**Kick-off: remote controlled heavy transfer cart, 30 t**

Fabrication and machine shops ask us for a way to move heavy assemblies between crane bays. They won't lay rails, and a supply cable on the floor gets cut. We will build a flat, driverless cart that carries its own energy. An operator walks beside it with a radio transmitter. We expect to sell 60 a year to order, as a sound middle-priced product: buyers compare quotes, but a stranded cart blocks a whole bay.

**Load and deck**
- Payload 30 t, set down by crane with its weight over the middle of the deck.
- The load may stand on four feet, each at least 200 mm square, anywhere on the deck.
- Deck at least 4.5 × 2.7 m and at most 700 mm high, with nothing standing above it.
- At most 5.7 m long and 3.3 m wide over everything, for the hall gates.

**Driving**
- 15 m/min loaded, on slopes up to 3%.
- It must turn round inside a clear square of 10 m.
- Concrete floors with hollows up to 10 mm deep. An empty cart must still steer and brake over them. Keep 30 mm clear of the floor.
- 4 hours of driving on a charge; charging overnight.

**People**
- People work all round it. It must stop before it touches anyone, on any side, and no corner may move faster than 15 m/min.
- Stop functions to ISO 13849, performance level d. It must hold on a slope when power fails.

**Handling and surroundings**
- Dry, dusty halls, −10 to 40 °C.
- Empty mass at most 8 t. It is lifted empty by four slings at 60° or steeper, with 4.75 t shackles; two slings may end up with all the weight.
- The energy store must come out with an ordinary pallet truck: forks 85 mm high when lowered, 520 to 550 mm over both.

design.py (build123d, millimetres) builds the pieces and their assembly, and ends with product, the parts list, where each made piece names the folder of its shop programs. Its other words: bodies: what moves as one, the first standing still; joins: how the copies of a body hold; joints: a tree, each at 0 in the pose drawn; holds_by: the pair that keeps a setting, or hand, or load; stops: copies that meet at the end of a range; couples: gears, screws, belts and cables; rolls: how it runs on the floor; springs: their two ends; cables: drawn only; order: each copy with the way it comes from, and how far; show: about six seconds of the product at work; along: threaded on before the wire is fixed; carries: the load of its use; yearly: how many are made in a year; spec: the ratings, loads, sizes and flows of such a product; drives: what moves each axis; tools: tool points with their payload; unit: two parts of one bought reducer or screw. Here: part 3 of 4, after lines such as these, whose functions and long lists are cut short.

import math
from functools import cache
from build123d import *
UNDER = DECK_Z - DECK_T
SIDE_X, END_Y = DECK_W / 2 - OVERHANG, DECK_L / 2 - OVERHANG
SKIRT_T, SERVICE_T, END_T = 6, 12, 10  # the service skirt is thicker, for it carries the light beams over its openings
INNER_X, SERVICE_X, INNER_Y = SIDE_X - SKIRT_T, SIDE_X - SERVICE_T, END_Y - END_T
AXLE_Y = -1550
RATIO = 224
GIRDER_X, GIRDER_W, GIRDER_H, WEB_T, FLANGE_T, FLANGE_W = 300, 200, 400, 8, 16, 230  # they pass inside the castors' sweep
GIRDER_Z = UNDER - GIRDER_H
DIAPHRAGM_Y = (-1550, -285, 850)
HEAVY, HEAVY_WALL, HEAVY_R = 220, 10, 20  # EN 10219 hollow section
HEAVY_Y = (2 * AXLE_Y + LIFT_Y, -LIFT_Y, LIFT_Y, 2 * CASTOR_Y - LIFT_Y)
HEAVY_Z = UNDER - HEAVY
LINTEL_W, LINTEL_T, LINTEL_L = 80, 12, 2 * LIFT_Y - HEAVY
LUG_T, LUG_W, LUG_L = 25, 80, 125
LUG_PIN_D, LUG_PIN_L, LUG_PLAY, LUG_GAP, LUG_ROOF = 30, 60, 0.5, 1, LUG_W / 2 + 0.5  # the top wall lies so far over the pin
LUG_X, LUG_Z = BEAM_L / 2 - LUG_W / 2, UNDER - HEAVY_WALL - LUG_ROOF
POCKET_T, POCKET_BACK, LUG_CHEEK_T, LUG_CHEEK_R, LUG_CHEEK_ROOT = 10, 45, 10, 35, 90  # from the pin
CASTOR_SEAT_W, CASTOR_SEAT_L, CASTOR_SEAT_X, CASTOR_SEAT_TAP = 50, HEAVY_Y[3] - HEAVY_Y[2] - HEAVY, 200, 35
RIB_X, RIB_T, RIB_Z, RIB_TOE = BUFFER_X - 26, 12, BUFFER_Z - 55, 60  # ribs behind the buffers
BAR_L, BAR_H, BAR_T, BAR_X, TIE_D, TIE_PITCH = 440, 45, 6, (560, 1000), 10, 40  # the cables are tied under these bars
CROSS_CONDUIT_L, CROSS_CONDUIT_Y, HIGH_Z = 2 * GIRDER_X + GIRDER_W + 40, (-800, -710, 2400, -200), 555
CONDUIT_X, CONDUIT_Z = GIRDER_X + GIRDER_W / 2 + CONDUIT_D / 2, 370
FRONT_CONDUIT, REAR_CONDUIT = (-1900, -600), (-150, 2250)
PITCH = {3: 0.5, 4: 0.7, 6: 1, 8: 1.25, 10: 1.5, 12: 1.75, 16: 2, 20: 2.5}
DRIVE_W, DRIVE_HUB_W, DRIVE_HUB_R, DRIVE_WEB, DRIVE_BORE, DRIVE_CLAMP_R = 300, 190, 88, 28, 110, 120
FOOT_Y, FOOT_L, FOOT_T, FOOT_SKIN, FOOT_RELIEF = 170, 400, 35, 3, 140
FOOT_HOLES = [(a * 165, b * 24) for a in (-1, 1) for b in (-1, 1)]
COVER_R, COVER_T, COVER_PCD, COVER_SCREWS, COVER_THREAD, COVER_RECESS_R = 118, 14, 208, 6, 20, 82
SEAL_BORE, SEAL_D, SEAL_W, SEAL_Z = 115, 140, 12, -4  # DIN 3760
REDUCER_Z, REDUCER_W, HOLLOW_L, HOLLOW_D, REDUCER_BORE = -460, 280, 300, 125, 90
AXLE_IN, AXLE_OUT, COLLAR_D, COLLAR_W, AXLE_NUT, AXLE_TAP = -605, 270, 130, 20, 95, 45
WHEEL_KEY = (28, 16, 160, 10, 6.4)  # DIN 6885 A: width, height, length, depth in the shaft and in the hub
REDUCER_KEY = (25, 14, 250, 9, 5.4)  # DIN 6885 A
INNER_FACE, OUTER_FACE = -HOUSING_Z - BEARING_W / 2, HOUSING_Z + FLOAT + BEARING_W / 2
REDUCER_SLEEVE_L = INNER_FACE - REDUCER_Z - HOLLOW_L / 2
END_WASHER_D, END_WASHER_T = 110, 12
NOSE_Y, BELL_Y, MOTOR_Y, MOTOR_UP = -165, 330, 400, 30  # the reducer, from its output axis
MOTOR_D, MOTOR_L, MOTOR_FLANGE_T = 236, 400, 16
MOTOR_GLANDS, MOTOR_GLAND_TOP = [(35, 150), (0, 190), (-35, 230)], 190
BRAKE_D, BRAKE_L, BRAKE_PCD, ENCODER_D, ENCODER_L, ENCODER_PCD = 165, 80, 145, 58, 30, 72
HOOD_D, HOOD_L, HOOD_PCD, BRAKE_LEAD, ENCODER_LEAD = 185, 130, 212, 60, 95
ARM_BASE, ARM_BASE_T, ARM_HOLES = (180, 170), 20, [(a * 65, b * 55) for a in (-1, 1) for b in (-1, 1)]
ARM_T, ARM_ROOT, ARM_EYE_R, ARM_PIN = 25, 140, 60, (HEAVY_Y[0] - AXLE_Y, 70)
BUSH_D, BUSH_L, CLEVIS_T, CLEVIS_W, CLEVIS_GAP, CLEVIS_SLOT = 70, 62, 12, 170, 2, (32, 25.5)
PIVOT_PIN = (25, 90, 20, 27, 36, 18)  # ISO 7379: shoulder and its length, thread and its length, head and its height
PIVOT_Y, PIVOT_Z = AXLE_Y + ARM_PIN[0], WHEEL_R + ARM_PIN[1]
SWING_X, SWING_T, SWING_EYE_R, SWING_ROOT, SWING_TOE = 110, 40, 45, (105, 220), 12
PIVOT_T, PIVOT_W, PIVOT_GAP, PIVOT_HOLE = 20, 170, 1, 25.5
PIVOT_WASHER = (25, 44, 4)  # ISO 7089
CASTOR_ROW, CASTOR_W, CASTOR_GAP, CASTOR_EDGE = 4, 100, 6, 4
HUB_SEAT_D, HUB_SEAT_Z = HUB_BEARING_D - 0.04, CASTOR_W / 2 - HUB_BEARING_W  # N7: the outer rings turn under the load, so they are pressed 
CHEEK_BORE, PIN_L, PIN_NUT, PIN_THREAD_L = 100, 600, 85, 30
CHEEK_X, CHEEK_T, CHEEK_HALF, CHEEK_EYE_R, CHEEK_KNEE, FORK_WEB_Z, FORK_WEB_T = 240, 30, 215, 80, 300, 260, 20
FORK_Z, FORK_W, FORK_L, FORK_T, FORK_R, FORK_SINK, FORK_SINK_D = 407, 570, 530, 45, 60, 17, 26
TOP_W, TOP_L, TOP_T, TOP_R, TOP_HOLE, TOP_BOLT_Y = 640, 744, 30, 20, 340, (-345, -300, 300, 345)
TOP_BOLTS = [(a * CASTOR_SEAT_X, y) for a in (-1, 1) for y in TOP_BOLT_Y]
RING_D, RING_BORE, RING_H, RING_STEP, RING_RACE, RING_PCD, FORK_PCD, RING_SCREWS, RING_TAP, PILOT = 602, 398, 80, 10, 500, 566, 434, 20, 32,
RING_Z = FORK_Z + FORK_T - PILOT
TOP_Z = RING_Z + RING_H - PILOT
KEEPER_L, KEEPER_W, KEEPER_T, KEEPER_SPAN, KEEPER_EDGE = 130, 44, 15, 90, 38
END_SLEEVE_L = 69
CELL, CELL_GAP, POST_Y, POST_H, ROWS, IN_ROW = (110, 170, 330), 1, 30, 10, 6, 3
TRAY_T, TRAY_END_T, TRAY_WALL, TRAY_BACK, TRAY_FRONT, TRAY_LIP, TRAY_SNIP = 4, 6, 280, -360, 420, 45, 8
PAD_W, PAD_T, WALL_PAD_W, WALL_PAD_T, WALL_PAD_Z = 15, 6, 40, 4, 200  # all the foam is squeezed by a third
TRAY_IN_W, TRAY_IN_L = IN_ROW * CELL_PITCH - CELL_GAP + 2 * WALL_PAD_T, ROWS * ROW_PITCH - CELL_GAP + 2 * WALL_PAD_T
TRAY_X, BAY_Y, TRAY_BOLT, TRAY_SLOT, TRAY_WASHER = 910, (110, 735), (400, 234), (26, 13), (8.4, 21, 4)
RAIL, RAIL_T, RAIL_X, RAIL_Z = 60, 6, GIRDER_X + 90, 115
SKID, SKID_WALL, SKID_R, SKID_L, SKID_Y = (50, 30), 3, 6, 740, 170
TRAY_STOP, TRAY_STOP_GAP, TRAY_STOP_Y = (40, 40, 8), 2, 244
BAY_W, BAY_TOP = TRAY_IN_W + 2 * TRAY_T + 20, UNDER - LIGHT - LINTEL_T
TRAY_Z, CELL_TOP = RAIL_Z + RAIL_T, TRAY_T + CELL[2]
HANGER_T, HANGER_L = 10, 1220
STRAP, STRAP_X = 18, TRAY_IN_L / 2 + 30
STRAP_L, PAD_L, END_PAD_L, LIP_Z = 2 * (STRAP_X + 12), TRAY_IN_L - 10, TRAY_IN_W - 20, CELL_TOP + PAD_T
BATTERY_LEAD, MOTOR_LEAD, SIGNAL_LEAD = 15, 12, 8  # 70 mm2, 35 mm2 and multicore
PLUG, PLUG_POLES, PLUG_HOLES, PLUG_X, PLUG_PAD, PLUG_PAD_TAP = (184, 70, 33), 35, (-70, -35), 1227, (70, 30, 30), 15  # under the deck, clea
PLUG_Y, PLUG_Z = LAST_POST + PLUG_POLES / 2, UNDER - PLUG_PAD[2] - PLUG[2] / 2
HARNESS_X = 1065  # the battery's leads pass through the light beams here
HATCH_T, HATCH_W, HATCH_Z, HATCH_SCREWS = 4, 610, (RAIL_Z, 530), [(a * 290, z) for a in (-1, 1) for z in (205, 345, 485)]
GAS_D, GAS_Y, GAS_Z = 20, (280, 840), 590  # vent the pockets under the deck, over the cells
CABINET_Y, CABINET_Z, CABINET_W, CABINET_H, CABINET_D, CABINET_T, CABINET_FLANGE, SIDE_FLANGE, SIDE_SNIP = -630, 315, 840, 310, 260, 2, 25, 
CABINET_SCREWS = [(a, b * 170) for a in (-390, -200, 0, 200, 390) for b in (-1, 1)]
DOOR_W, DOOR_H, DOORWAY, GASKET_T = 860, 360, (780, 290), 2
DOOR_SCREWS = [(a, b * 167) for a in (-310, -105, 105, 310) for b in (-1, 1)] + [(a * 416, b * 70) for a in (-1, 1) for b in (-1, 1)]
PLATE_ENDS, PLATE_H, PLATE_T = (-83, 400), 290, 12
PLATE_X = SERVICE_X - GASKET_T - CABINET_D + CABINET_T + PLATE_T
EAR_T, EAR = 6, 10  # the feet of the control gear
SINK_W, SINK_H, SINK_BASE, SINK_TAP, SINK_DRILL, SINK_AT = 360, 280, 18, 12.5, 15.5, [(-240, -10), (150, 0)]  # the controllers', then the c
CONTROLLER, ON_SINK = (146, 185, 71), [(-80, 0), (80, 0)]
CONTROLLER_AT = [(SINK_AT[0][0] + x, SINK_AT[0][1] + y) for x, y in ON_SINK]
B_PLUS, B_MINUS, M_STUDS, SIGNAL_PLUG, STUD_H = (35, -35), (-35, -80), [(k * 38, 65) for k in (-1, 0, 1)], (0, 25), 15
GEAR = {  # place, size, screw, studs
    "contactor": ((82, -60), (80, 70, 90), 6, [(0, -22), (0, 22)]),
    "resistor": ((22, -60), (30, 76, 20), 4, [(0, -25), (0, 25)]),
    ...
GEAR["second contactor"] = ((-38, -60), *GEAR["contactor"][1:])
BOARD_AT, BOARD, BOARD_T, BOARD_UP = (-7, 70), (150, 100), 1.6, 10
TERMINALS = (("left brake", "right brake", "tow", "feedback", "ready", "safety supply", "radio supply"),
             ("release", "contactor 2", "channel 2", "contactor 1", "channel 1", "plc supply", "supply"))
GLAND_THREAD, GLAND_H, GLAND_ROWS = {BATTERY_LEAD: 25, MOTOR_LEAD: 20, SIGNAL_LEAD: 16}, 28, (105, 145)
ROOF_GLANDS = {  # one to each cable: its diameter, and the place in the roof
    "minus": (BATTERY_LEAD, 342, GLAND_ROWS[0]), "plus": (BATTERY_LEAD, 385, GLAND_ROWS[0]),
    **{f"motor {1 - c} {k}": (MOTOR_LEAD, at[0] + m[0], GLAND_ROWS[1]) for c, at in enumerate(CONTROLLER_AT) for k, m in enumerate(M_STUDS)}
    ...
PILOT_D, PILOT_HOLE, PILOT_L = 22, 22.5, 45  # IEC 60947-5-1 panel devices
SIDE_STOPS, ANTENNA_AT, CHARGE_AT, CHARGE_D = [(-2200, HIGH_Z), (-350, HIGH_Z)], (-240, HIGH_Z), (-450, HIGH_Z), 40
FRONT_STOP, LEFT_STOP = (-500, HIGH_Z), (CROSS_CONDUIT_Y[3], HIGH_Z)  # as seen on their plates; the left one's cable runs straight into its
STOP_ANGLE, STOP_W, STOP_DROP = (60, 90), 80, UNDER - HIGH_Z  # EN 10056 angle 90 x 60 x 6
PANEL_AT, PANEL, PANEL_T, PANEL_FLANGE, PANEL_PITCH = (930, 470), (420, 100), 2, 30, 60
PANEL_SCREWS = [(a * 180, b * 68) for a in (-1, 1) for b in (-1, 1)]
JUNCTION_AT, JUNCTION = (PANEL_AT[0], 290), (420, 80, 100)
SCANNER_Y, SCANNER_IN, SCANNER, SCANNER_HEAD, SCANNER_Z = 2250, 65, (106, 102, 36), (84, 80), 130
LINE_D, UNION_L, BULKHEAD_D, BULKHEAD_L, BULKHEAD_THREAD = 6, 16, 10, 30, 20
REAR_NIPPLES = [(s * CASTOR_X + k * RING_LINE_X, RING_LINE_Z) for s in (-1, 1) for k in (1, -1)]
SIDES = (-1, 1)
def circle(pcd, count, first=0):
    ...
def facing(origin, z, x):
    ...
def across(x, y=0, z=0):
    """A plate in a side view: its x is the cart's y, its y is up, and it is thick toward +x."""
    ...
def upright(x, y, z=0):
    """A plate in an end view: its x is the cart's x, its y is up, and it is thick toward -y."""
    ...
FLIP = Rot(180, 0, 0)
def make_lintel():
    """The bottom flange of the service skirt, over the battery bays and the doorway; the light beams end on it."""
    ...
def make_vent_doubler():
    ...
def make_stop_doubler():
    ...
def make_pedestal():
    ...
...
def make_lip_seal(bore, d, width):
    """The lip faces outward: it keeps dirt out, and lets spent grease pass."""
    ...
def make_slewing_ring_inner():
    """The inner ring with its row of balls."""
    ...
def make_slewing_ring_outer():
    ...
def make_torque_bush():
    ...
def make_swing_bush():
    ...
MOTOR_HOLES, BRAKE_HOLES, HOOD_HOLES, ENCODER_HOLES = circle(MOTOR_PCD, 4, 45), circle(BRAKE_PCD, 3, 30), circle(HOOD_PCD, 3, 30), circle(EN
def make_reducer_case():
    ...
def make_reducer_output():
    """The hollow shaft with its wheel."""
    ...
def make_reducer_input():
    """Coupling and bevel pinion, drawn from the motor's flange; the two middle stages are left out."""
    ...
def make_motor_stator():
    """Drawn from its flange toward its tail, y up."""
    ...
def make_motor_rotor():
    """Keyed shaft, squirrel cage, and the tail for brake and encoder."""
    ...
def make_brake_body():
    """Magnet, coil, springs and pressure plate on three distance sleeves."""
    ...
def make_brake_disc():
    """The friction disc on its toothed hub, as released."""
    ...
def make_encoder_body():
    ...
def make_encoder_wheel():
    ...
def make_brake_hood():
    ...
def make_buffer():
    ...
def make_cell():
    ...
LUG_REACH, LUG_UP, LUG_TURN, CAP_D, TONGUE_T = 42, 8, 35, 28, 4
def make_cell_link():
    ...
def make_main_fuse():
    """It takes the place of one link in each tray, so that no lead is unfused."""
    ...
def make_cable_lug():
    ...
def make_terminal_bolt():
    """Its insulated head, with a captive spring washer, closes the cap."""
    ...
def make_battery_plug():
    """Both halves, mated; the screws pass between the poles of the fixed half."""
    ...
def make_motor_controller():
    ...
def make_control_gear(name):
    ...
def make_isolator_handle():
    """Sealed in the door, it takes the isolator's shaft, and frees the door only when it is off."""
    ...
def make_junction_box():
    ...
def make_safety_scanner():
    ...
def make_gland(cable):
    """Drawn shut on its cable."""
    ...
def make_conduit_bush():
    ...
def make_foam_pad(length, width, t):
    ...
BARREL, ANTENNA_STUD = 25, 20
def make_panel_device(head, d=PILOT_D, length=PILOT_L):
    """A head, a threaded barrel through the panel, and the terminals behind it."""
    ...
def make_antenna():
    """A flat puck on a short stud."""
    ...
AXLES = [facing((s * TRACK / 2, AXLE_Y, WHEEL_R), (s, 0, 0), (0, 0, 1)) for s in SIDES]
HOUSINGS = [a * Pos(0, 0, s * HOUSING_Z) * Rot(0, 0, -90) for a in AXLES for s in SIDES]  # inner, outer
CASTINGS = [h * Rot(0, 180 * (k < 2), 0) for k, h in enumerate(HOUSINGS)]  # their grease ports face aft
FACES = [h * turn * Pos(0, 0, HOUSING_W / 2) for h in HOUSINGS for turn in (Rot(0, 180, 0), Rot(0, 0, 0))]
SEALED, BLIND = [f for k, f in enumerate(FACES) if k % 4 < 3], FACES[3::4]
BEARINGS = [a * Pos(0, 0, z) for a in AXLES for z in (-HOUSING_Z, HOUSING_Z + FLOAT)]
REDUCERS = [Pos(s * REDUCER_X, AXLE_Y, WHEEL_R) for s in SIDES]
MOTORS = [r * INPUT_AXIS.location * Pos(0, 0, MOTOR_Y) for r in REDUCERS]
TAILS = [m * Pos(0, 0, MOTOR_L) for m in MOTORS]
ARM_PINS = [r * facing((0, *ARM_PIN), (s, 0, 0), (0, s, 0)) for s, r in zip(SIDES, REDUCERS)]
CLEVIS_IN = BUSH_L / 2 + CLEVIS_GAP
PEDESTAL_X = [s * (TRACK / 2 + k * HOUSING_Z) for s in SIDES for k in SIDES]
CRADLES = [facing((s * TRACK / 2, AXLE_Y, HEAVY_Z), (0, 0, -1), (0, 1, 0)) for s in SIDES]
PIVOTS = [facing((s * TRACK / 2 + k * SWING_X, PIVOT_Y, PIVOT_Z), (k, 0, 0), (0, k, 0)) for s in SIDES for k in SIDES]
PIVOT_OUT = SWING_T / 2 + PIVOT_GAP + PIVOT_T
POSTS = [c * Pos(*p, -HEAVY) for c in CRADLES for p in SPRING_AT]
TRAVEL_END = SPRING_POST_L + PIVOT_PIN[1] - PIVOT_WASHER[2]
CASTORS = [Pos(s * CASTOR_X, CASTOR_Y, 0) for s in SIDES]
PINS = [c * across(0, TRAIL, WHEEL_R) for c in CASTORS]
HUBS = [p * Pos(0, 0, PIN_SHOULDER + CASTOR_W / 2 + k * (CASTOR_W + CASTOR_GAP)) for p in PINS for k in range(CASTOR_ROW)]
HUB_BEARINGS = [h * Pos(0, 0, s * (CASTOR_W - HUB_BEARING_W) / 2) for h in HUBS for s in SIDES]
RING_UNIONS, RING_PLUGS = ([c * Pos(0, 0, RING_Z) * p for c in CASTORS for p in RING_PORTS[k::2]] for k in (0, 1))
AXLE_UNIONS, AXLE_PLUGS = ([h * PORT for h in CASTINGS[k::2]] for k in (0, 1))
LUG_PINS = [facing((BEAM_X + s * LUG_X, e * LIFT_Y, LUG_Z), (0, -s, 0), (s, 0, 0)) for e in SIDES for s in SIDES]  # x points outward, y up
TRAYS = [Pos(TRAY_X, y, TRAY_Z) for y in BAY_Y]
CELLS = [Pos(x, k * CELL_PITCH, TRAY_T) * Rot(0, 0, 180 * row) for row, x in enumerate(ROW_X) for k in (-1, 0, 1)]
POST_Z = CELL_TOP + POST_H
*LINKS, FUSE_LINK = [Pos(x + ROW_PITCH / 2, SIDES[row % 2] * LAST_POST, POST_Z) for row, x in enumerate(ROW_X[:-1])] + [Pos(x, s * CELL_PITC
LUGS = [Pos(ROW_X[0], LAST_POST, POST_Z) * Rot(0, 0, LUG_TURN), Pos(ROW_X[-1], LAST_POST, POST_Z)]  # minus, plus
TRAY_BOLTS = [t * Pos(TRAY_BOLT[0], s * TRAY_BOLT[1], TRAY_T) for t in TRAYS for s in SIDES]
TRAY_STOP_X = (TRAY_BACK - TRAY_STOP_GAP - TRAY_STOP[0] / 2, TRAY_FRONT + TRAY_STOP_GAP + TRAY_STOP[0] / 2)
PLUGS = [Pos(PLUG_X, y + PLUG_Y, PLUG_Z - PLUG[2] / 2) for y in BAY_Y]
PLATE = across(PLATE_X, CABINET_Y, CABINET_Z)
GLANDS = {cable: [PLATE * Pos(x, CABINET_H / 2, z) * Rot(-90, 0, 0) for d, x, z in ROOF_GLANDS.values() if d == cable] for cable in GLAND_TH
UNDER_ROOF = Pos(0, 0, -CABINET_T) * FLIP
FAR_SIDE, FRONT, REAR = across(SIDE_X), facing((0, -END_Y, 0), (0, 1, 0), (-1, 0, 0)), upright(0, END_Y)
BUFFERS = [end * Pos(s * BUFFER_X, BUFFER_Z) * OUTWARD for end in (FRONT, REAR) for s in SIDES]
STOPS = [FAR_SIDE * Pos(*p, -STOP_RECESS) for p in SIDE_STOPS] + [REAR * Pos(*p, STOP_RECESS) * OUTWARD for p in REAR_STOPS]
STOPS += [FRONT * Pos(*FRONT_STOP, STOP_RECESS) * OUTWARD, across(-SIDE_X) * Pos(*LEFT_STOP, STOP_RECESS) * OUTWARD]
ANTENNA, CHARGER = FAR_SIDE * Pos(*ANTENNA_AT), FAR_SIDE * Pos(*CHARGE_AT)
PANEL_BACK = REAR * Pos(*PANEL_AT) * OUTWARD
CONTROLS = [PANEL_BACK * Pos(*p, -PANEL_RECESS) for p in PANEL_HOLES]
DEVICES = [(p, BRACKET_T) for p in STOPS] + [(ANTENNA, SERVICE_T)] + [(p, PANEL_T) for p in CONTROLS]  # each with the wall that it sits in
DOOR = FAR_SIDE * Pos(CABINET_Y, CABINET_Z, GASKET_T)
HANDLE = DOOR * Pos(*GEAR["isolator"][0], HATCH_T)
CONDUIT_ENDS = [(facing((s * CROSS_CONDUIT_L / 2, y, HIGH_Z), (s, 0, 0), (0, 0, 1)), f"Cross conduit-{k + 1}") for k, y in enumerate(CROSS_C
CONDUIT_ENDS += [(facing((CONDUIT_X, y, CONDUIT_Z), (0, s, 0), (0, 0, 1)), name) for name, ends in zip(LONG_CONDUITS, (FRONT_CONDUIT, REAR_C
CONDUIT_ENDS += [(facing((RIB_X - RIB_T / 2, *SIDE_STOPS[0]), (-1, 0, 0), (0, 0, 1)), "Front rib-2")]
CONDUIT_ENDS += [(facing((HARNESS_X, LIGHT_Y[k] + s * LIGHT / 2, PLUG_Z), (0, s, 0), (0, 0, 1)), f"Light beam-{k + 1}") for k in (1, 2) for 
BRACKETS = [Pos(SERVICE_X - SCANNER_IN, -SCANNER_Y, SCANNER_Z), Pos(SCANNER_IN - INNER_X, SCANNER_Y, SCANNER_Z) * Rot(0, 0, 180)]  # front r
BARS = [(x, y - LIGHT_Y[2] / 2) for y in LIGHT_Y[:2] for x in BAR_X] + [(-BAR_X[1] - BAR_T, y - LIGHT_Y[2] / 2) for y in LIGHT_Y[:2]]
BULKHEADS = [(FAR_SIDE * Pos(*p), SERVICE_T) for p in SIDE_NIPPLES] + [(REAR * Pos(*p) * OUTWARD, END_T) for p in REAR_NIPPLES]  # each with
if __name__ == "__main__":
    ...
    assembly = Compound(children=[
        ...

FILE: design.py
        *[Pos(s * GIRDER_X, 0, GIRDER_Z) * make_girder_flange() for s in SIDES],  # Girder flange
        *[upright(s * GIRDER_X, y + WEB_T / 2) * make_diaphragm() for s in SIDES for y in DIAPHRAGM_Y],  # Diaphragm
        *[p * across(-POCKET_BACK - POCKET_T, UNDER - HEAVY / 2 - LUG_Z) * make_pocket_plate() for p in LUG_PINS],  # Pocket plate
        *[p * Pos(0, 0, z) * make_lug_cheek() for p in LUG_PINS for z in (-LUG_T / 2 - LUG_GAP - LUG_CHEEK_T, LUG_T / 2 + LUG_GAP)],  # Lug cheek
        *[p * make_lug_pin() for p in LUG_PINS],  # Lug pin
        *[p * Pos(0, 0, -LUG_T / 2) * make_lifting_lug() for p in LUG_PINS],  # Lifting lug
        *[upright(x, AXLE_Y, UNDER - HEAVY / 2) * make_pedestal() for x in PEDESTAL_X],  # Pedestal
        *[p * Pos(0, 0, z) * make_pivot_plate() for p in PIVOTS for z in (-PIVOT_OUT, PIVOT_OUT - PIVOT_T)],  # Pivot plate
        *[p * make_spring_post() for p in POSTS],  # Spring post
        *[c * facing((s * CASTOR_SEAT_X, 0, UNDER), (0, 0, -1), (0, 1, 0)) * make_castor_seat() for c in CASTORS for s in SIDES],  # Castor seat
        *[p * Pos(0, 0, z) * make_clevis_plate() for p in ARM_PINS for z in (-CLEVIS_IN - CLEVIS_T, CLEVIS_IN)],  # Clevis plate
        across(-SIDE_X) * make_side_skirt(),  # Side skirt-1
        across(SERVICE_X) * make_service_skirt(),  # Service skirt-1
        Pos(SERVICE_X - LINTEL_W / 2, 0, BAY_TOP) * make_lintel(),  # Lintel-1
        *[across(SERVICE_X - SERVICE_T, y) * make_vent_doubler() for y in GAS_Y],  # Vent doubler
        across(-INNER_X, LEFT_STOP[0]) * make_stop_doubler(),  # Stop doubler-1
        FRONT * make_front_plate(),  # Front plate-1
        REAR * make_rear_plate(),  # Rear plate-1
        across(RAIL_X - HANGER_T, sum(BAY_Y) / 2) * make_rail_hanger(),  # Rail hanger-1
        *[t * Pos(x, s * TRAY_STOP_Y) * make_tray_stop() for t in TRAYS for s in SIDES for x in TRAY_STOP_X],  # Tray stop
        *[p * Pos(sum(PLUG_HOLES) / 2, 0, PLUG[2] + PLUG_PAD[2]) * FLIP * make_plug_pad() for p in PLUGS],  # Plug pad
        *[facing(((SERVICE_X + RAIL_X) / 2, y + s * (BAY_W / 2 + RAIL_T), RAIL_Z), (-s, 0, 0), (0, -s, 0)) * make_tray_rail() for y in BAY_Y for s in SIDES],  # Tray rail
        *[across(s * RIB_X - RIB_T / 2, -INNER_Y) * make_front_rib() for s in SIDES],  # Front rib
        *[facing((s * RIB_X + RIB_T / 2, INNER_Y, 0), (-1, 0, 0), (0, -1, 0)) * make_rear_rib() for s in SIDES],  # Rear rib
        *[p * facing((0, STOP_DROP, 0), (-1, 0, 0), (0, 0, -1)) * make_stop_bracket() for p in STOPS],  # Stop bracket
        *[across(x, y, UNDER) * make_cable_bar() for x, y in BARS],  # Cable bar
        *[across(-CROSS_CONDUIT_L / 2, y, HIGH_Z) * make_cross_conduit() for y in CROSS_CONDUIT_Y],  # Cross conduit
        upright(CONDUIT_X, FRONT_CONDUIT[1], CONDUIT_Z) * make_front_conduit(),  # Front conduit-1
        upright(CONDUIT_X, REAR_CONDUIT[1], CONDUIT_Z) * make_rear_conduit(),  # Rear conduit-1
        *[p * make_conduit_bush() for p, _ in CONDUIT_ENDS],  # Conduit bush
        *[b * make_sensor_bracket() for b in BRACKETS],  # Sensor bracket
        *[b * make_buffer() for b in BUFFERS],  # Buffer
        *[b * Pos(0, 0, -END_T) * FLIP * make_lock_nut(16) for b in BUFFERS],  # Buffer nut
        *[p * make_bulkhead_nipple() for p, _ in BULKHEADS],  # Bulkhead grease nipple
        *[p * Pos(0, 0, -t) * FLIP * make_thin_nut(BULKHEAD_D) for p, t in BULKHEADS],  # Bulkhead nut

        *[c * make_wheel_cradle() for c in CRADLES],  # Wheel cradle
        *[across(p.position.X - SWING_T / 2, PIVOT_Y, PIVOT_Z) * make_swing_lug() for p in PIVOTS],  # Swing lug
        *[p * make_swing_bush() for p in PIVOTS],  # Swing bush
        *[p * Pos(0, 0, z) * make_washer(*PIVOT_WASHER) for p in PIVOTS for z in (PIVOT_OUT, -PIVOT_OUT - PIVOT_WASHER[2])],  # Pivot washer
        *[p * Pos(0, 0, PIVOT_PIN[1] / 2) * make_shoulder_screw(PIVOT_PIN) for p in PIVOTS],  # Pivot bolt
        *[p * Pos(0, 0, -PIVOT_PIN[1] / 2) * FLIP * make_lock_nut(20) for p in PIVOTS],  # Pivot nut
        *[p * make_cradle_spring() for p in POSTS],  # Cradle spring
        *[p * Pos(0, 0, TRAVEL_END) * make_washer(*PIVOT_WASHER) for p in POSTS],  # Travel washer
        *[p * Pos(0, 0, TRAVEL_END + PIVOT_WASHER[2]) * make_shoulder_screw(PIVOT_PIN) for p in POSTS],  # Travel screw
        *[a * make_axle() for a in AXLES],  # Axle
        *[a * make_drive_wheel_core() for a in AXLES],  # Drive wheel core
        *[a * make_drive_tread() for a in AXLES],  # Drive tread
        *[a * facing((KEYWAYS[0][1], 0, KEYWAYS[0][2]), (1, 0, 0), (0, 0, 1)) * make_key(WHEEL_KEY) for a in AXLES],  # Wheel key
        *[a * facing((KEYWAYS[1][1], 0, KEYWAYS[1][2]), (1, 0, 0), (0, 0, 1)) * make_key(REDUCER_KEY) for a in AXLES],  # Reducer key
        *[a * Pos(0, 0, DRIVE_HUB_W / 2) * make_wheel_sleeve() for a in AXLES],  # Wheel sleeve

        *[a * Pos(0, 0, INNER_FACE - REDUCER_SLEEVE_L) * make_reducer_sleeve() for a in AXLES],  # Reducer sleeve
        *[a * Pos(0, 0, OUTER_FACE) * make_slotted_nut(AXLE_NUT, 125, 17) for a in AXLES],  # Axle lock nut
        *[a * Pos(0, 0, REDUCER_Z - HOLLOW_L / 2) * FLIP * make_end_washer() for a in AXLES],  # End washer
        *[a * Pos(0, 0, REDUCER_Z - HOLLOW_L / 2 - END_WASHER_T) * FLIP * make_hex_bolt(20, 50) for a in AXLES],  # Axle end bolt
        *[b * make_axle_bearing_inner() for b in BEARINGS],  # Axle bearing inner ring
        *[b * make_axle_bearing_outer() for b in BEARINGS],  # Axle bearing outer ring
        *[h * make_bearing_housing() for h in CASTINGS],  # Bearing housing
        *[f * make_seal_cover() for f in SEALED],  # Seal cover
        *[f * Pos(0, 0, SEAL_Z) * make_lip_seal(SEAL_BORE, SEAL_D, SEAL_W) for f in SEALED],  # Axle seal
        *[f * make_blind_cover() for f in BLIND],  # Blind cover
        *[f * Pos(*p, COVER_T) * make_hex_bolt(10, 30) for f in FACES for p in COVER_HOLES],  # Cover bolt
        *[h * Pos(x, FOOT_Y - FOOT_T, z) * Rot(90, 0, 0) * make_cap_screw(20, 60) for h in HOUSINGS for x, z in FOOT_HOLES],  # Foot screw
        *[f * Pos(0, 0, COVER_T) * make_grease_nipple() for f in BLIND],  # Axle grease nipple
        *[p * make_line_union(6) for p in AXLE_UNIONS],  # Axle line union
        *[p * make_port_plug(6) for p in AXLE_PLUGS],  # Port plug
        *[r * make_reducer_case() for r in REDUCERS],  # Reducer case
        *[a * Pos(0, 0, REDUCER_Z) * make_reducer_output() for a in AXLES],  # Reducer output
        *[m * make_reducer_input() for m in MOTORS],  # Reducer input
        *[r * upright(0, NOSE_Y, MOTOR_UP) * make_arm_base() for r in REDUCERS],  # Arm base
        *[r * across(-ARM_T / 2) * make_torque_arm() for r in REDUCERS],  # Torque arm
        *[r * upright(x, NOSE_Y - ARM_BASE_T, MOTOR_UP + z) * make_hex_bolt(16, 45) for r in REDUCERS for x, z in ARM_HOLES],  # Arm bolt
        *[p * make_torque_bush() for p in ARM_PINS],  # Torque bush
        *[p * Pos(0, 0, CLEVIS_IN + CLEVIS_T) * make_shoulder_screw(PIVOT_PIN) for p in ARM_PINS],  # Clevis bolt
        *[p * Pos(0, 0, CLEVIS_IN + CLEVIS_T - PIVOT_PIN[1]) * FLIP * make_lock_nut(20) for p in ARM_PINS],  # Clevis nut
        *[m * make_motor_stator() for m in MOTORS],  # Motor stator
        *[m * make_motor_rotor() for m in MOTORS],  # Motor rotor
        *[m * Pos(*p, MOTOR_FLANGE_T) * make_cap_screw(12, 35) for m in MOTORS for p in MOTOR_HOLES],  # Motor screw
        *[t * make_brake_body() for t in TAILS],  # Brake body
        *[t * make_brake_disc() for t in TAILS],  # Brake disc
        *[t * Pos(*p, BRAKE_L) * make_cap_screw(8, 100) for t in TAILS for p in BRAKE_HOLES],  # Brake screw
        *[t * Pos(0, 0, BRAKE_L) * make_encoder_body() for t in TAILS],  # Encoder body
        *[t * Pos(0, 0, BRAKE_L) * make_encoder_wheel() for t in TAILS],  # Encoder wheel
        *[t * Pos(*p, BRAKE_L + EAR_T) * make_cap_screw(4, 16) for t in TAILS for p in ENCODER_HOLES],  # Encoder screw
        *[t * make_brake_hood() for t in TAILS],  # Brake hood
        *[t * Pos(*p, EAR_T) * make_cap_screw(6, 16) for t in TAILS for p in HOOD_HOLES],  # Hood screw

        *[c * Pos(0, 0, TOP_Z + TOP_T) * FLIP * make_castor_top_plate() for c in CASTORS],  # Castor top plate
        *[c * Pos(*p, TOP_Z) * FLIP * make_cap_screw(20, 60) for c in CASTORS for p in TOP_BOLTS],  # Castor screw
        *[c * Pos(0, 0, RING_Z) * make_slewing_ring_outer() for c in CASTORS],  # Slewing ring outer
        *[c * Pos(0, 0, RING_Z) * make_slewing_ring_inner() for c in CASTORS],  # Slewing ring inner
        *[c * Pos(*p, RING_Z + RING_STEP) * FLIP * make_hex_bolt(16, 90) for c in CASTORS for p in RING_HOLES],  # Ring screw
        *[p * make_line_union(10) for p in RING_UNIONS],  # Ring line union
        *[p * make_port_plug(10) for p in RING_PLUGS],  # Ring plug
        *[c * Pos(0, 0, FORK_Z) * make_fork_plate() for c in CASTORS],  # Fork plate
        *[c * across(x) * make_fork_cheek() for c in CASTORS for x in (-CHEEK_X - CHEEK_T, CHEEK_X)],  # Fork cheek
        *[c * upright(0, FORK_WEB_T / 2) * make_fork_web() for c in CASTORS],  # Fork web
        *[c * Pos(*p, FORK_Z + FORK_SINK) * FLIP * make_cap_screw(16, 50) for c in CASTORS for p in FORK_HOLES],  # Fork screw with thread lock
        *[p * make_castor_pin() for p in PINS],  # Castor pin
        *[p * Pos(0, 0, -CHEEK_X - CHEEK_T - KEEPER_T) * make_keeper() for p in PINS],  # Keeper
        *[p * Pos(*h, -CHEEK_X - CHEEK_T - KEEPER_T) * FLIP * make_hex_bolt(10, 35) for p in PINS for h in KEEPER_HOLES],  # Keeper bolt
        *[h * Pos(0, 0, CASTOR_W / 2) * make_middle_sleeve() for k, h in enumerate(HUBS) if (k + 1) % CASTOR_ROW],  # Middle sleeve
        *[p * Pos(0, 0, -PIN_SHOULDER) * make_end_sleeve() for p in PINS],  # End sleeve
        *[p * Pos(0, 0, END_SLEEVE_L - PIN_SHOULDER) * make_slotted_nut(PIN_NUT, 110, 16) for p in PINS],  # Pin lock nut
        *[h * make_castor_wheel_core() for h in HUBS],  # Castor wheel core
        *[h * make_castor_tread() for h in HUBS],  # Castor tread
        *[h * Pos(0, 0, -HUB_SEAT_Z) * make_bearing_spacer() for h in HUBS],  # Bearing spacer
        *[b * make_wheel_bearing_outer() for b in HUB_BEARINGS],  # Wheel bearing outer ring
        *[b * make_wheel_bearing_inner() for b in HUB_BEARINGS],  # Wheel bearing inner ring

        *[t * make_battery_tray() for t in TRAYS],  # Battery tray
        *[t * facing((s * TRAY_IN_L / 2, 0, TRAY_T), (s, 0, 0), (0, s, 0)) * make_tray_end() for t in TRAYS for s in SIDES],  # Tray end
        *[t * c * make_cell() for t in TRAYS for c in CELLS],  # Battery cell
        *[t * facing(((TRAY_BACK + TRAY_FRONT) / 2, s * SKID_Y, -SKID[1] / 2), (1, 0, 0), (0, 1, 0)) * make_tray_skid() for t in TRAYS for s in SIDES],  # Tray skid
        *[t * k * make_cell_link() for t in TRAYS for k in LINKS],  # Cell link
        *[t * FUSE_LINK * make_main_fuse() for t in TRAYS],  # Main fuse
        *[t * k * make_cable_lug() for t in TRAYS for k in LUGS],  # Cable lug
        *[t * c * Pos(0, s * POST_Y, CELL[2] + POST_H + TONGUE_T) * make_terminal_bolt() for t in TRAYS for c in CELLS for s in SIDES],  # Terminal bolt
        *[t * facing((0, s * TRAY_IN_W / 2, WALL_PAD_Z), (0, -s, 0), (1, 0, 0)) * make_foam_pad(PAD_L, WALL_PAD_W, WALL_PAD_T) for t in TRAYS for s in SIDES],  # Wall pad
        *[t * facing((s * TRAY_IN_L / 2, 0, WALL_PAD_Z), (-s, 0, 0), (0, 1, 0)) * make_foam_pad(END_PAD_L, WALL_PAD_W, WALL_PAD_T) for t in TRAYS for s in SIDES],  # End pad
        *[t * Pos(0, y, CELL_TOP) * make_foam_pad(PAD_L, PAD_W, PAD_T) for t in TRAYS for y in STRAP_Y],  # Strap pad
        *[t * Pos(0, y, LIP_Z) * make_cell_strap() for t in TRAYS for y in STRAP_Y],  # Cell strap
        *[t * Pos(s * STRAP_X, y, LIP_Z + STRAP) * make_button_screw(25) for t in TRAYS for y in STRAP_Y for s in SIDES],  # Strap screw
        *[p * make_battery_plug() for p in PLUGS],  # Battery plug
        *[p * Pos(x, 0) * FLIP * make_cap_screw(6, 45) for p in PLUGS for x in PLUG_HOLES],  # Plug screw
        *[p * make_washer(*TRAY_WASHER) for p in TRAY_BOLTS],  # Tray washer
        *[p * Pos(0, 0, TRAY_WASHER[2]) * make_hex_bolt(8, 16) for p in TRAY_BOLTS],  # Tray bolt
        *[FAR_SIDE * Pos(y, 0) * make_battery_hatch() for y in BAY_Y],  # Battery hatch
        *[FAR_SIDE * Pos(*p, HATCH_T) * make_button_screw(10) for p in HATCH_TAPS],  # Hatch screw

        PLATE * Pos(0, 0, BACK_Z) * make_cabinet(),  # Cabinet-1
        *[PLATE * facing((s * CABINET_W / 2, 0, BACK_Z), (-s, 0, 0), (0, -s, 0)) * make_cabinet_side() for s in SIDES],  # Cabinet side
        *[p * make_cabinet_gasket() for p in (PLATE * Pos(0, 0, BACK_Z + CABINET_D), DOOR * Pos(0, 0, -GASKET_T))],  # Cabinet gasket
        *[PLATE * Pos(*p, BACK_Z + CABINET_D - CABINET_T) * FLIP * make_cap_screw(6, 12) for p in CABINET_SCREWS],  # Cabinet screw
        PLATE * Pos(0, 0, -PLATE_T) * make_mounting_plate(),  # Mounting plate-1
        *[PLATE * Pos(*at, z) * make_heat_sink() for at, z in zip(SINK_AT, SINK_Z)],  # Heat sink
        PLATE * Pos(*SINK_AT[0], SINK_Z[0]) * make_sink_gasket(),  # Sink gasket-1
        *[PLATE * Pos(*p, -PLATE_T) * make_cap_screw(6, 12) for p in SINK_SCREWS],  # Sink screw
        *[PLATE * Pos(*p) * make_cap_screw(6, 25) for p in PLATE_SCREWS],  # Plate screw
        *[PLATE * Pos(*p, SINK_Z[0]) * make_motor_controller() for p in CONTROLLER_AT],  # Motor controller
        *[PLATE * Pos(*p, SINK_Z[0] + EAR_T) * make_cap_screw(6, 16) for p in CONTROLLER_SCREWS],  # Controller screw
        *[PLATE * Pos(*GEAR[name][0]) * make_control_gear("contactor") for name in ("contactor", "second contactor")],  # Main contactor
        PLATE * Pos(*GEAR["resistor"][0]) * make_control_gear("resistor"),  # Precharge resistor-1
        PLATE * Pos(*GEAR["isolator"][0]) * make_control_gear("isolator"),  # Isolator switch-1
        PLATE * Pos(*GEAR["safety"][0]) * make_control_gear("safety"),  # Safety controller-1
        PLATE * Pos(*GEAR["charger fuse"][0]) * make_control_gear("charger fuse"),  # Charger fuse-1
        PLATE * Pos(*GEAR["control fuse"][0]) * make_control_gear("control fuse"),  # Control fuse-1
        PLATE * Pos(*GEAR["converter"][0]) * make_control_gear("converter"),  # Converter-1
        PLATE * Pos(*GEAR["plc"][0]) * make_control_gear("plc"),  # PLC-1
        PLATE * Pos(*GEAR["receiver"][0]) * make_control_gear("receiver"),  # Radio receiver-1
        *[PLATE * Pos(*p, EAR_T) * make_cap_screw(6, 16) for p in PLATE_TAPS[6]],  # Gear screw
        *[PLATE * Pos(*p, EAR_T) * make_cap_screw(4, 16) for p in PLATE_TAPS[4]],  # Module screw
        *[PLATE * Pos(*p) * make_board_spacer() for p in PLATE_TAPS[3]],  # Board spacer
        PLATE * Pos(*BOARD_AT, BOARD_UP) * make_stop_relay_board(),  # Stop relay board-1
        *[PLATE * Pos(*p, BOARD_UP + BOARD_T) * make_board_screw() for p in PLATE_TAPS[3]],  # Board screw
        *[g * make_gland(BATTERY_LEAD) for g in GLANDS[BATTERY_LEAD]],  # Battery gland
        *[g * UNDER_ROOF * make_thin_nut(GLAND_THREAD[BATTERY_LEAD]) for g in GLANDS[BATTERY_LEAD]],  # Battery gland nut
        *[g * make_gland(MOTOR_LEAD) for g in GLANDS[MOTOR_LEAD]],  # Motor gland
        *[g * UNDER_ROOF * make_thin_nut(GLAND_THREAD[MOTOR_LEAD]) for g in GLANDS[MOTOR_LEAD]],  # Motor gland nut
        *[g * make_gland(SIGNAL_LEAD) for g in GLANDS[SIGNAL_LEAD]],  # Cable gland
        *[g * UNDER_ROOF * make_thin_nut(GLAND_THREAD[SIGNAL_LEAD]) for g in GLANDS[SIGNAL_LEAD]],  # Gland nut
        DOOR * make_cabinet_door(),  # Cabinet door-1
        *[DOOR * Pos(*p, HATCH_T) * make_button_screw(12) for p in DOOR_SCREWS],  # Door screw
        HANDLE * make_isolator_handle(),  # Isolator handle-1

        PANEL_BACK * Pos(0, 0, PANEL_T - PANEL_D) * make_control_panel(),  # Control panel-1
        *[PANEL_BACK * Pos(*p, PANEL_T) * make_button_screw(10) for p in PANEL_SCREWS],  # Panel screw
        *[p * make_panel_device("stop") for p in STOPS],  # Emergency stop button
        ANTENNA * make_antenna(),  # Antenna-1
        CONTROLS[0] * make_panel_device("key"),  # Key switch-1
        CONTROLS[1] * make_panel_device("selector"),  # Mode switch-1
        CONTROLS[2] * make_panel_device("meter"),  # Voltmeter-1
        CONTROLS[3] * make_panel_device("button"),  # Reset button-1
        CONTROLS[4] * make_panel_device("socket"),  # Pendant socket-1
        CONTROLS[5] * make_panel_device("socket"),  # Tow socket-1
        CONTROLS[6] * make_panel_device("beacon"),  # Beacon-1
        *[p * Pos(0, 0, -t) * FLIP * make_thin_nut(PILOT_D) for p, t in DEVICES],  # Device nut
        CHARGER * make_panel_device("charger", CHARGE_D),  # Charging socket-1
        *[p * Pos(0, 0, -t) * FLIP * make_thin_nut(CHARGE_D) for p, t in ((CHARGER, SERVICE_T), (HANDLE, HATCH_T))],  # Socket nut
        REAR * Pos(*JUNCTION_AT, END_T) * make_junction_box(),  # Junction box-1
        *[REAR * Pos(*p, END_T + EAR_T) * make_cap_screw(6, 16) for p in JUNCTION_TAPS],  # Junction screw
        *[b * FLIP * make_safety_scanner() for b in BRACKETS],  # Obstacle sensor
        *[b * FLIP * Pos(*p, EAR_T) * make_cap_screw(6, 16) for b in BRACKETS for p in feet(SCANNER)],  # Sensor screw
    ])


# ================================================================ cables
def lead(d, colour, *way, loop=(), heading=(0, 0, -1), of="rubber"):
    """A cable along straight runs, with each corner bent at 3.1 diameters; from its end a free loop may lead down to points on a cradle."""
    way = [Vector(*p) for p in way]
    runs = [(b - a).normalized() for a, b in zip(way, way[1:])]
    through = [(way[0], runs[0])]
    for corner, before, after in zip(way[1:], runs, runs[1:]):
        cut = max(3.1 * d * math.tan(math.radians(before.get_angle(after)) / 2), d)
        through += [(corner - before * cut, before), (corner + after * cut, after)]
    through = [("frame", p, u) for p, u in through + [(way[-1], runs[-1])]] + [(body, p, heading) for body, p in loop]
    return {"d": d, "finish": f"{colour} {of}", "through": [[body, [round(v, 2) for v in p], [round(v, 4) for v in u]] for body, p, u in through]}


def point(place, *p):
    return tuple((place * Pos(*p)).position)


def on_gear(name, x, y=0):
    at, size = GEAR[name][:2]
    return at[0] + x, at[1] + y, size[2] + STUD_H


def on_stud(name, k):
    return on_gear(name, *GEAR[name][3][k])


def on_strip(name, x, row):
    return on_gear(name, x, row * (GEAR[name][1][1] / 2 - 12))


def on_controller(k, p):
    return CONTROLLER_AT[k][0] + p[0], CONTROLLER_AT[k][1] + p[1], SINK_Z[0] + CONTROLLER[2] + STUD_H


def on_board(name):
    return BOARD_AT[0] + TERMINAL_AT[name][0], BOARD_AT[1] + TERMINAL_AT[name][1], BOARD_UP + BOARD_T


def jumper(d, colour, p, q, top=None):
    """From terminal to terminal inside the cabinet."""
    top = top or max(p[2], q[2]) + 3.6 * d
    return lead(d, colour, *[point(PLATE, *c) for c in (p, (*p[:2], top), (*q[:2], top), q)])


def on_coil(name, x):
    """A contactor's coil (x < 0) or mirror contact."""
    return *on_gear(name, x, 22)[:2], GEAR[name][1][2]


def gland_at(name, z):
    """In the line of a gland, at that height above the floor."""
    _, x, out = ROOF_GLANDS[name]
    return PLATE_X + out, CABINET_Y + x, z


def through_roof(name, end, top, z=HIGH_Z):
    """From that height down through a gland to a terminal: straight, or by way of a point at the level top over it."""
    d, x, out = ROOF_GLANDS[name]
    knees = [(x, CABINET_H / 2 - 10 - 3.1 * d, out), (*end[:2], top)] if top else [(x, end[1], out)]
    return [gland_at(name, z), *[point(PLATE, *c) for c in (*knees, end)]]


def pole(tray, s, end):
    """Plus (-1) or minus (1), at the fixed (-1) or the loose (1) half of a battery plug."""
    return point(PLUGS[tray], end * PLUG[0] / 2, s * PLUG_POLES / 2, PLUG[2] / 2)


def flying_lead(tray, s):
    """From a lug to the loose half of the plug; unplugged, it is laid on the cells and leaves with the tray."""
    lug, (_, y, z) = TRAYS[tray] * LUGS[s < 0], pole(tray, s, 1)
    aside = [point(lug, PLUG_POLES / math.sin(math.radians(LUG_TURN)), 0, LUG_UP)] if s > 0 else []
    return lead(BATTERY_LEAD, ("red", "black")[s > 0], point(lug, LUG_REACH, 0, LUG_UP), *aside, (U_TURN, y, TRAY_Z + POST_Z + LUG_UP), (U_TURN, y, z), pole(tray, s, 1))


def harness(start, lane, y):
    """From the fixed half of a plug along the cart, through the light beams."""
    x = HARNESS_X + lane * (BATTERY_LEAD / 2 + 0.2)
    return [start, (x, start[1], PLUG_Z), (x, y, PLUG_Z)]


def crossing_over(y, conduit, lane):
    """From the outer cable bar through a cross conduit, as one of three lines bundled in a triangle."""
    dy, dz = sorted(circle((15, 12)[conduit], 3, 90))[lane]
    return [(BAR_X[1], y, HIGH_Z), *[(x, CROSS_CONDUIT_Y[conduit] + dy, HIGH_Z + dz) for x in (BAR_X[0], -CROSS_CONDUIT_L / 2 - 20)]]


def to_cradle(motor, name, conduit, lane, end, top=None):
    """From a terminal out through the roof to where the loop begins: at the outer cable bar, or beyond the cross conduit."""
    way = through_roof(name, end, top)[::-1]
    return way + crossing_over(way[-1][1], conduit, lane)[:1 if motor else 3]


def motor_lead(motor, k):
    x, z = MOTOR_GLANDS[k]
    way = to_cradle(motor, f"motor {motor} {k}", 0, k, on_controller(1 - motor, M_STUDS[k]))
    return lead(MOTOR_LEAD, ("brown", "black", "grey")[k], *way, loop=[(f"{HANDS[motor]} cradle", point(MOTORS[motor], x, MOTOR_GLAND_TOP, z))])


def tail_lead(motor, k):
    """To a brake (0) from the stop relay board, or to an encoder (1) from the safety controller."""
    end = on_strip("safety", 9 * motor - 33, 1) if k else on_board(TERMINALS[0][motor])
    way = to_cradle(motor, f"{('brake', 'encoder')[k]} {motor}", 1, k + 1, end, 140 + 15 * motor if k else 60)
    heights = (HOOD_D / 2 + 20, (BRAKE_D, ENCODER_D)[k] / 2)
    return lead(SIGNAL_LEAD, "grey", *way, loop=[(f"{HANDS[motor]} cradle", point(TAILS[motor], 0, r, (BRAKE_LEAD, ENCODER_LEAD)[k])) for r in heights])


def axle_line(k):
    """A grease hose from its nipple in the service skirt to a cable bar, and in a free loop to an inner axle bearing."""
    start, x = point(BULKHEADS[k][0], 0, 0, -BULKHEAD_L), SIDES[k] * BAR_X[1]
    way = [start] if k else [start, *crossing_over(start[1], 1, 0)]
    y, z = way[-1][1:]
    return lead(LINE_D, "black", *way, (x, y, z), (x, y, HEAVY_Z), loop=[(f"{HANDS[k]} cradle", point(AXLE_UNIONS[k], 0, 0, UNION_L + out)) for out in (80, 0)], heading=(0, -1, 0))


def ring_line(k):
    """A steel grease pipe from a slewing ring to its nipple in the rear plate."""
    start, (x, z), y = point(RING_UNIONS[k], 0, 0, UNION_L), REAR_NIPPLES[k], HEAVY_Y[3] - HEAVY / 2 - 40
    return lead(LINE_D, "zinc", start, (x, *start[1:]), (x, y, start[2]), (x, y, z), point(BULKHEADS[k + 2][0], 0, 0, -BULKHEAD_L), of="steel")


def from_scanner(k):
    """Out from under its bracket: the front one up and through the rib's bush, the rear one under its beam and through the cross conduit."""
    start, knee = (point(BRACKETS[k], -SCANNER[0] / 2 - out, 0, -SCANNER[2] / 2) for out in (0, 40))
    if k == 0:
        return [start, knee, (knee[0], SIDE_STOPS[0][0], HIGH_Z - 9)]
    x, y, z = 100 - RIB_X, CROSS_CONDUIT_Y[2] - 9, HEAVY_Z - SIGNAL_LEAD
    return [start, knee, (*knee[:2], z), (x, knee[1], z), (x, y, z), (x, y, HIGH_Z)]


def long_lead(name, colour, end, top, *start):
    """From its start into a long conduit, and up and across to the cabinet."""
    dx, dz = IN_CONDUIT[name]
    x, y, z = CONDUIT_X + dx, gland_at(name, 0)[1], CONDUIT_Z + dz
    y0, z0 = start[-1][1:]
    entry = [(x + 70, y0, z0), (x + 70, y0, z)] if "scanner" in name else [(x, y0, z0)]
    return lead(SIGNAL_LEAD, colour, *start, *entry, (x, y0, z), (x, y, z), (x, y, HIGH_Z), *through_roof(name, end, top))


def back(device):
    return point(device, 0, 0, -PILOT_L)


def beside(k):
    """At the terminals of a side stop, next to its own cable."""
    return point(STOPS[k], 7 * SIDES[k], 0, -PILOT_L)


def to_junction(device, x=None, y=None):
    """From a device on the rear plate down into the junction box."""
    x0, y0, z0 = back(device)
    y = y or BOX_Y - 35
    over = [] if x is None else [(x, y, z0)]
    return lead(5, "grey", (x0, y0, z0), (x0, y, z0), *over, (x or x0, y, BOX_TOP))


HANDS = ("left", "right")
BOX_TOP, BOX_SIDE, BOX_Z, BOX_Y = JUNCTION_AT[1] + JUNCTION[1] / 2, JUNCTION_AT[0] - JUNCTION[0] / 2, JUNCTION_AT[1], INNER_Y - JUNCTION[2] / 2
U_TURN = PLUG_X + PLUG[0] / 2 + 4 * BATTERY_LEAD
SERIES_X = PLATE_X + sum(GLAND_ROWS) / 2  # the left stop's cable passes between the rows of glands
IN_CONDUIT = {"front stop": (-5, 0), "front scanner": (5, 0), **dict(zip(("rear scanner", "rear stops", "rear controls", "voltmeter", "tow"), circle(14, 5)))}
BREAK_OUT = (ROOF_GLANDS["charger"][1], CABINET_H / 2 - 25, ROOF_GLANDS["charger"][2])

# 72 V rail: 36 cells in series, 86 V on charge; 165 A at full power, 220 A at the motors' peak. A 315 A fuse in each tray guards the 350 A plugs and the 70 mm2 leads,
#   which run through the isolator and two main contactors in series. The second closes 1.5 s after the first, when the resistor across it has charged the controllers (3.3 A at most).
#   Each motor: its own 250 A controller, set to limit the wheel to the reducer's 8000 N m, and three leads of 35 mm2 (85 A rated, 115 A peak).
#   Each encoder: one screened cable to the safety controller's motion monitor, which feeds it and loops its signals on to that motor controller's signal plug.
#   Charging socket: 30 A on 6 mm2, through its own 40 A fuse to the isolator's battery side, and to the minus stud.
# 24 V rail: the converter, 10 A (7.4 A drawn), fed from behind the isolator through a 10 A fuse, as is the voltmeter; it supplies the stop relay board, and through it the safety controller, the PLC and the receiver.
#   Safety controller, two channels on each input: six stop buttons (the front and left ones in series with the two on the right), key switch, charger pilot, both scanners, and the stop of the radio or of the pendant, as the mode switch says.
#   Neither scanner is ever muted. From both encoders it knows direction, speed and turn, and widens the fields toward the motion: ahead or astern, and along the flank that swings out.
#   It stops the cart if a corner moves faster than 15 m/min, so that a spin runs at 4 m/min at the wheels. The PLC has no say in this.
#   It feeds the scanners, and starts only on the release of the reset button, with the mirror contacts of both contactors and of K1 and K2 closed.
#   Channel 1 holds the first contactor (0.6 A) and K1, channel 2 the second and K2. K1, K2 and the PLC's K3 in series feed both brakes (2.1 A each): either channel alone cuts the drives and lets the brakes fall.
#   Tow socket: 24 V from outside, through a hold-to-run button, lifts the brakes of a dead cart and feeds nothing else; the cart is then towed by its lifting lugs.
#   PLC: inputs from the panel, the pendant socket, the safety controller and the receiver's serial link; outputs to both controllers, K3 and the beacon.
#   The hand transmitter, the pendant, the tow lead and the charger are loose units, and are left out.
# Each lead ends in a crimped lug or ferrule, and is tied to the cable bars, which is not drawn
CABLES = [
    *[flying_lead(tray, s) for tray in (0, 1) for s in SIDES],
    lead(BATTERY_LEAD, "black", *harness(pole(0, 1, -1), 1, pole(1, -1, -1)[1]), pole(1, -1, -1)),
    lead(BATTERY_LEAD, "red", *harness(pole(0, -1, -1), 1, gland_at("plus", 0)[1]), *through_roof("plus", on_stud("isolator", 1), 150, PLUG_Z)),
    lead(BATTERY_LEAD, "black", *harness(pole(1, 1, -1), -1, gland_at("minus", 0)[1]), *through_roof("minus", on_controller(1, B_MINUS), 225, PLUG_Z)),
    jumper(BATTERY_LEAD, "red", on_stud("isolator", 0), on_stud("contactor", 1)),
    jumper(BATTERY_LEAD, "red", on_stud("contactor", 0), on_stud("second contactor", 0)),
    *[jumper(MOTOR_LEAD, "red", on_stud("second contactor", 1), on_controller(k, B_PLUS), 165 - 15 * k) for k in (0, 1)],
    jumper(MOTOR_LEAD, "black", on_controller(1, B_MINUS), on_controller(0, B_MINUS)),
    *[jumper(4, "red", on_stud("resistor", k), on_stud("second contactor", k)) for k in (0, 1)],
    *[motor_lead(motor, k) for motor in (0, 1) for k in (0, 1, 2)],
    *[tail_lead(motor, k) for motor in (0, 1) for k in (0, 1)],
    lead(MOTOR_LEAD, "black", back(CHARGER), gland_at("charger", HIGH_Z), point(PLATE, *BREAK_OUT)),
    *[lead(4, colour, *[point(PLATE, *c) for c in (BREAK_OUT, (BREAK_OUT[0], BREAK_OUT[1] - 20, BREAK_OUT[2]), (*end[:2], top), end)]) for colour, end, top in (
        ("red", on_stud("charger fuse", 1), 130), ("black", on_controller(1, B_MINUS), 205), ("grey", on_strip("safety", 33, -1), 125))],
    jumper(5, "red", on_stud("charger fuse", 0), on_stud("isolator", 1)),
    jumper(5, "red", on_stud("isolator", 0), on_stud("control fuse", 0)),
    jumper(5, "red", on_stud("control fuse", 1), on_strip("converter", -20, 1), 95),
    jumper(5, "black", on_controller(1, B_MINUS), on_strip("converter", 20, -1), 240),
    jumper(7, "blue", on_strip("converter", 20, 1), on_board("supply"), 100),
    jumper(4, "blue", on_board("radio supply"), on_strip("receiver", -20, 1), 83),
    jumper(4, "blue", on_board("safety supply"), on_strip("safety", -15, 1), 90),
    *[jumper(4, "blue", on_board(name), on_strip("plc", -15 * k, -1), 100 + 6 * k) for k, name in enumerate(("plc supply", "ready", "release"))],
    *[jumper(4, "yellow", on_board(name), on_strip("safety", 6 * k - 18, -1), 90 + 6 * k) for k, name in enumerate(("channel 1", "channel 2", "feedback"))],
    *[jumper(4, "blue", on_board(f"contactor {k + 1}"), on_coil(name, -30)) for k, name in enumerate(("contactor", "second contactor"))],
    *[jumper(4, "yellow", on_coil(name, 30), on_strip("safety", 6 - 6 * k, -1), 110 + 8 * k) for k, name in enumerate(("contactor", "second contactor"))],
    jumper(4, "yellow", on_strip("receiver", -20, -1), on_strip("safety", 24, -1), 120),
    jumper(4, "grey", on_strip("safety", 15, -1), on_strip("plc", -40, -1)),
    *[jumper(5, "grey", on_strip("safety", 7 * k - 33, -1), on_controller(k, (15, SIGNAL_PLUG[1])), 186 + 8 * k) for k in (0, 1)],
    jumper(4, "grey", on_strip("receiver", 0, -1), on_strip("plc", 38, -1)),
    *[jumper(5, "grey", on_strip("plc", 12 + 12 * k, -1), on_controller(k, (-15, SIGNAL_PLUG[1])), 170 + 8 * k) for k in (0, 1)],
    lead(SIGNAL_LEAD, "black", point(ANTENNA, 0, 0, -ANTENNA_STUD), *through_roof("antenna", on_strip("receiver", 20, 1), 95)),
    lead(SIGNAL_LEAD, "yellow", back(STOPS[1]), *through_roof("side stop", on_strip("safety", 33, 1), 175)),
    lead(5, "yellow", back(STOPS[4]), (back(STOPS[4])[0], *beside(0)[1:]), beside(0)),
    lead(5, "yellow", back(STOPS[5]), (SERIES_X, *LEFT_STOP), (SERIES_X, *beside(1)[1:]), beside(1)),
    long_lead("front stop", "yellow", on_strip("safety", 15, 1), None, back(STOPS[0])),
    *[long_lead(f"{name} scanner", "yellow", on_strip("safety", 11 * k - 6, 1), 112 + 14 * k, *from_scanner(k)) for k, name in enumerate(("front", "rear"))],
    *[long_lead(*cable, (BOX_SIDE, BOX_Y + 20 * k - 30, BOX_Z)) for k, cable in enumerate((
        ("tow", "blue", on_board("tow"), 160), ("voltmeter", "red", on_strip("converter", -8, 1), 115), ("rear controls", "grey", on_strip("plc", 0, 1), 105), ("rear stops", "yellow", on_strip("safety", 24, 1), 205)))],
    *[to_junction(device) for device in CONTROLS],
    to_junction(STOPS[3], BOX_SIDE + JUNCTION[0] - 15),
    to_junction(STOPS[2], BOX_SIDE + 15, CROSS_CONDUIT_Y[2]),
    *[axle_line(k) for k in (0, 1)],
    *[ring_line(k) for k in range(len(RING_UNIONS))],
]


# ================================================================ pieces, joins and order of assembly
YELLOW, GREY, ZINC = "#e2a713 paint", "dark grey paint", "zinc steel"
S235, S355, C45, CRMO = "mild steel S235", "structural steel S355", "steel C45", "alloy steel 42CrMo4"


def made(material, finish, *names, **more):
    return {name: {"folder": name.lower().replace(" ", "_"), "material": material, "finish": finish, **more} for name in names}


def standard(size, *names):
    return {name: {"bought": size} for name in names}


def unit(name, finish, material, grams, *threads):
    return {"bought": name, "finish": finish, "material": material, "grams": grams, **({"threads": list(threads)} if threads else {})}


def thread(male, d, at, z0, z1, pitch=None):
    return {"male": male, "d": d, "pitch": pitch or PITCH[d], "from": [*at, z0], "to": [*at, z1]}


def tapped_along_y(d, places, y0, y1):
    return [{"male": False, "d": d, "pitch": PITCH[d], "from": [x, y0, MOTOR_UP + z], "to": [x, y1, MOTOR_UP + z]} for x, z in places]


def panel_device(name, finish, grams, d=PILOT_D):
    return unit(name, finish, "PA6", grams, thread(True, d, (0, 0), 0, -BARREL, 1.5))


def thin_nut(d, grams):
    return unit(f"lock nut M{d}x1.5", "nickel", "brass C360", grams, thread(False, d, (0, 0), 0, THIN_NUT, 1.5))


def gland(cable, grams):
    return unit(f"cable gland M{GLAND_THREAD[cable]}x1.5 with sealing washer, IP68", "black plastic", "PA6", grams, thread(True, GLAND_THREAD[cable], (0, 0), 0, -10, 1.5))


def shoulder_screw(size, grams):
    d, length, m, threaded = size[:4]
    return unit(f"shoulder screw ISO 7379 {d} x {length}, M{m}", "blackened steel", CRMO, grams, thread(True, m, (0, 0), -length, -length - threaded))


REDUCER = f"bevel-helical hollow shaft reducer, ratio {RATIO}, 8000 N m, bore {REDUCER_BORE}, filled with oil for life"
MOTOR = "brushless AC traction motor 72 V 5 kW, 32 N m to 1500 rpm, 2700 rpm at most, IP54, flange FF265"
BRAKE, ENCODER = "spring-applied brake 35 N m, 24 V 50 W", "hollow shaft safety encoder, sine and cosine, PL d, bore 12"
AXLE_BEARING, WHEEL_BEARING = "spherical roller bearing 22220, 100 x 180 x 46", "sealed ball bearing 6018-2RS, 90 x 140 x 24"
SLEWING_RING = "sealed four-point ball slewing ring bearing 010.30.500, 398 x 602 x 80, 20 holes a ring, inner ring tapped M16"

PIECES = {
    **made(S235, YELLOW, "Girder web", "Girder flange", "Diaphragm", "Light beam", "Pedestal", "Side skirt", "Front plate", "Rear plate", "Rail hanger", "Tray rail", "Tray stop",
           "Plug pad", "Front rib", "Rear rib", "Stop bracket", "Cable bar", "Cross conduit", "Front conduit", "Rear conduit", "Sensor bracket", "Battery hatch", "Cabinet door"),
    **made(S355, YELLOW, "Heavy beam", inside="blackened steel"),  # the bore keeps its mill scale
    **made(S355, YELLOW, "Deck", "Service skirt", "Lintel", "Vent doubler", "Stop doubler", "Lifting lug", "Lug cheek", "Lug pin", "Pocket plate", "Pivot plate", "Spring post", "Castor seat", "Clevis plate"),
    **made(S355, GREY, "Wheel cradle", "Swing lug", "Arm base", "Torque arm", "Castor top plate", "Fork plate", "Fork cheek", "Fork web"),
    **made("spring steel", "black paint", "Cradle spring"),
    **made("cast steel", GREY, "Drive wheel core", "Castor wheel core", "Bearing housing"),
    **made("rubber", "#b8452a rubber", "Drive tread", "Castor tread"),  # the compound is polyurethane (AU) of 95 Shore A, squeezed 7 to 8 % at full load, and 10 % on a castor with the load half a metre aft and aside
    **made("rubber EPDM", "black rubber", "Cabinet gasket", "Sink gasket"),
    **made(CRMO, "steel", "Axle", "Castor pin"),
    **made(C45, "blackened steel", "Seal cover", "Blind cover", "Wheel sleeve", "Reducer sleeve", "Middle sleeve", "End sleeve", "Bearing spacer", "End washer"),
    **made(S355, ZINC, "Keeper"),
    **made(S235, "black paint", "Battery tray", "Tray end", "Tray skid", "Cell strap"),
    **made("steel DC01", "black paint", "Control panel"),
    **made("steel DC01", "light grey paint", "Cabinet", "Cabinet side"),
    **made("aluminium 6061-T6", "aluminium", "Mounting plate"),
    **made("aluminium 6063-T6", "black anodised aluminium", "Heat sink"),
    **made("FR4", "green", "Stop relay board"),
    # class 8.8 or better; all screws of the running gear are set with thread lock
    **standard("ISO4762 M20x60", "Foot screw", "Castor screw"),
    **standard("ISO4762 M16x50", "Fork screw with thread lock"),
    **standard("ISO4762 M12x35", "Motor screw"),
    **standard("ISO4762 M8x100", "Brake screw"),
    **standard("ISO4762 M6x45", "Plug screw"),
    **standard("ISO4762 M6x25", "Plate screw"),
    **standard("ISO4762 M6x16", "Hood screw", "Sensor screw", "Gear screw", "Controller screw", "Junction screw"),
    **standard("ISO4762 M6x12", "Sink screw", "Cabinet screw"),
    **standard("ISO4762 M4x16", "Encoder screw", "Module screw"),
    **standard("ISO4017 M20x50", "Axle end bolt"),
    **standard("ISO4017 M16x90", "Ring screw"),
    **standard("ISO4017 M16x45", "Arm bolt"),
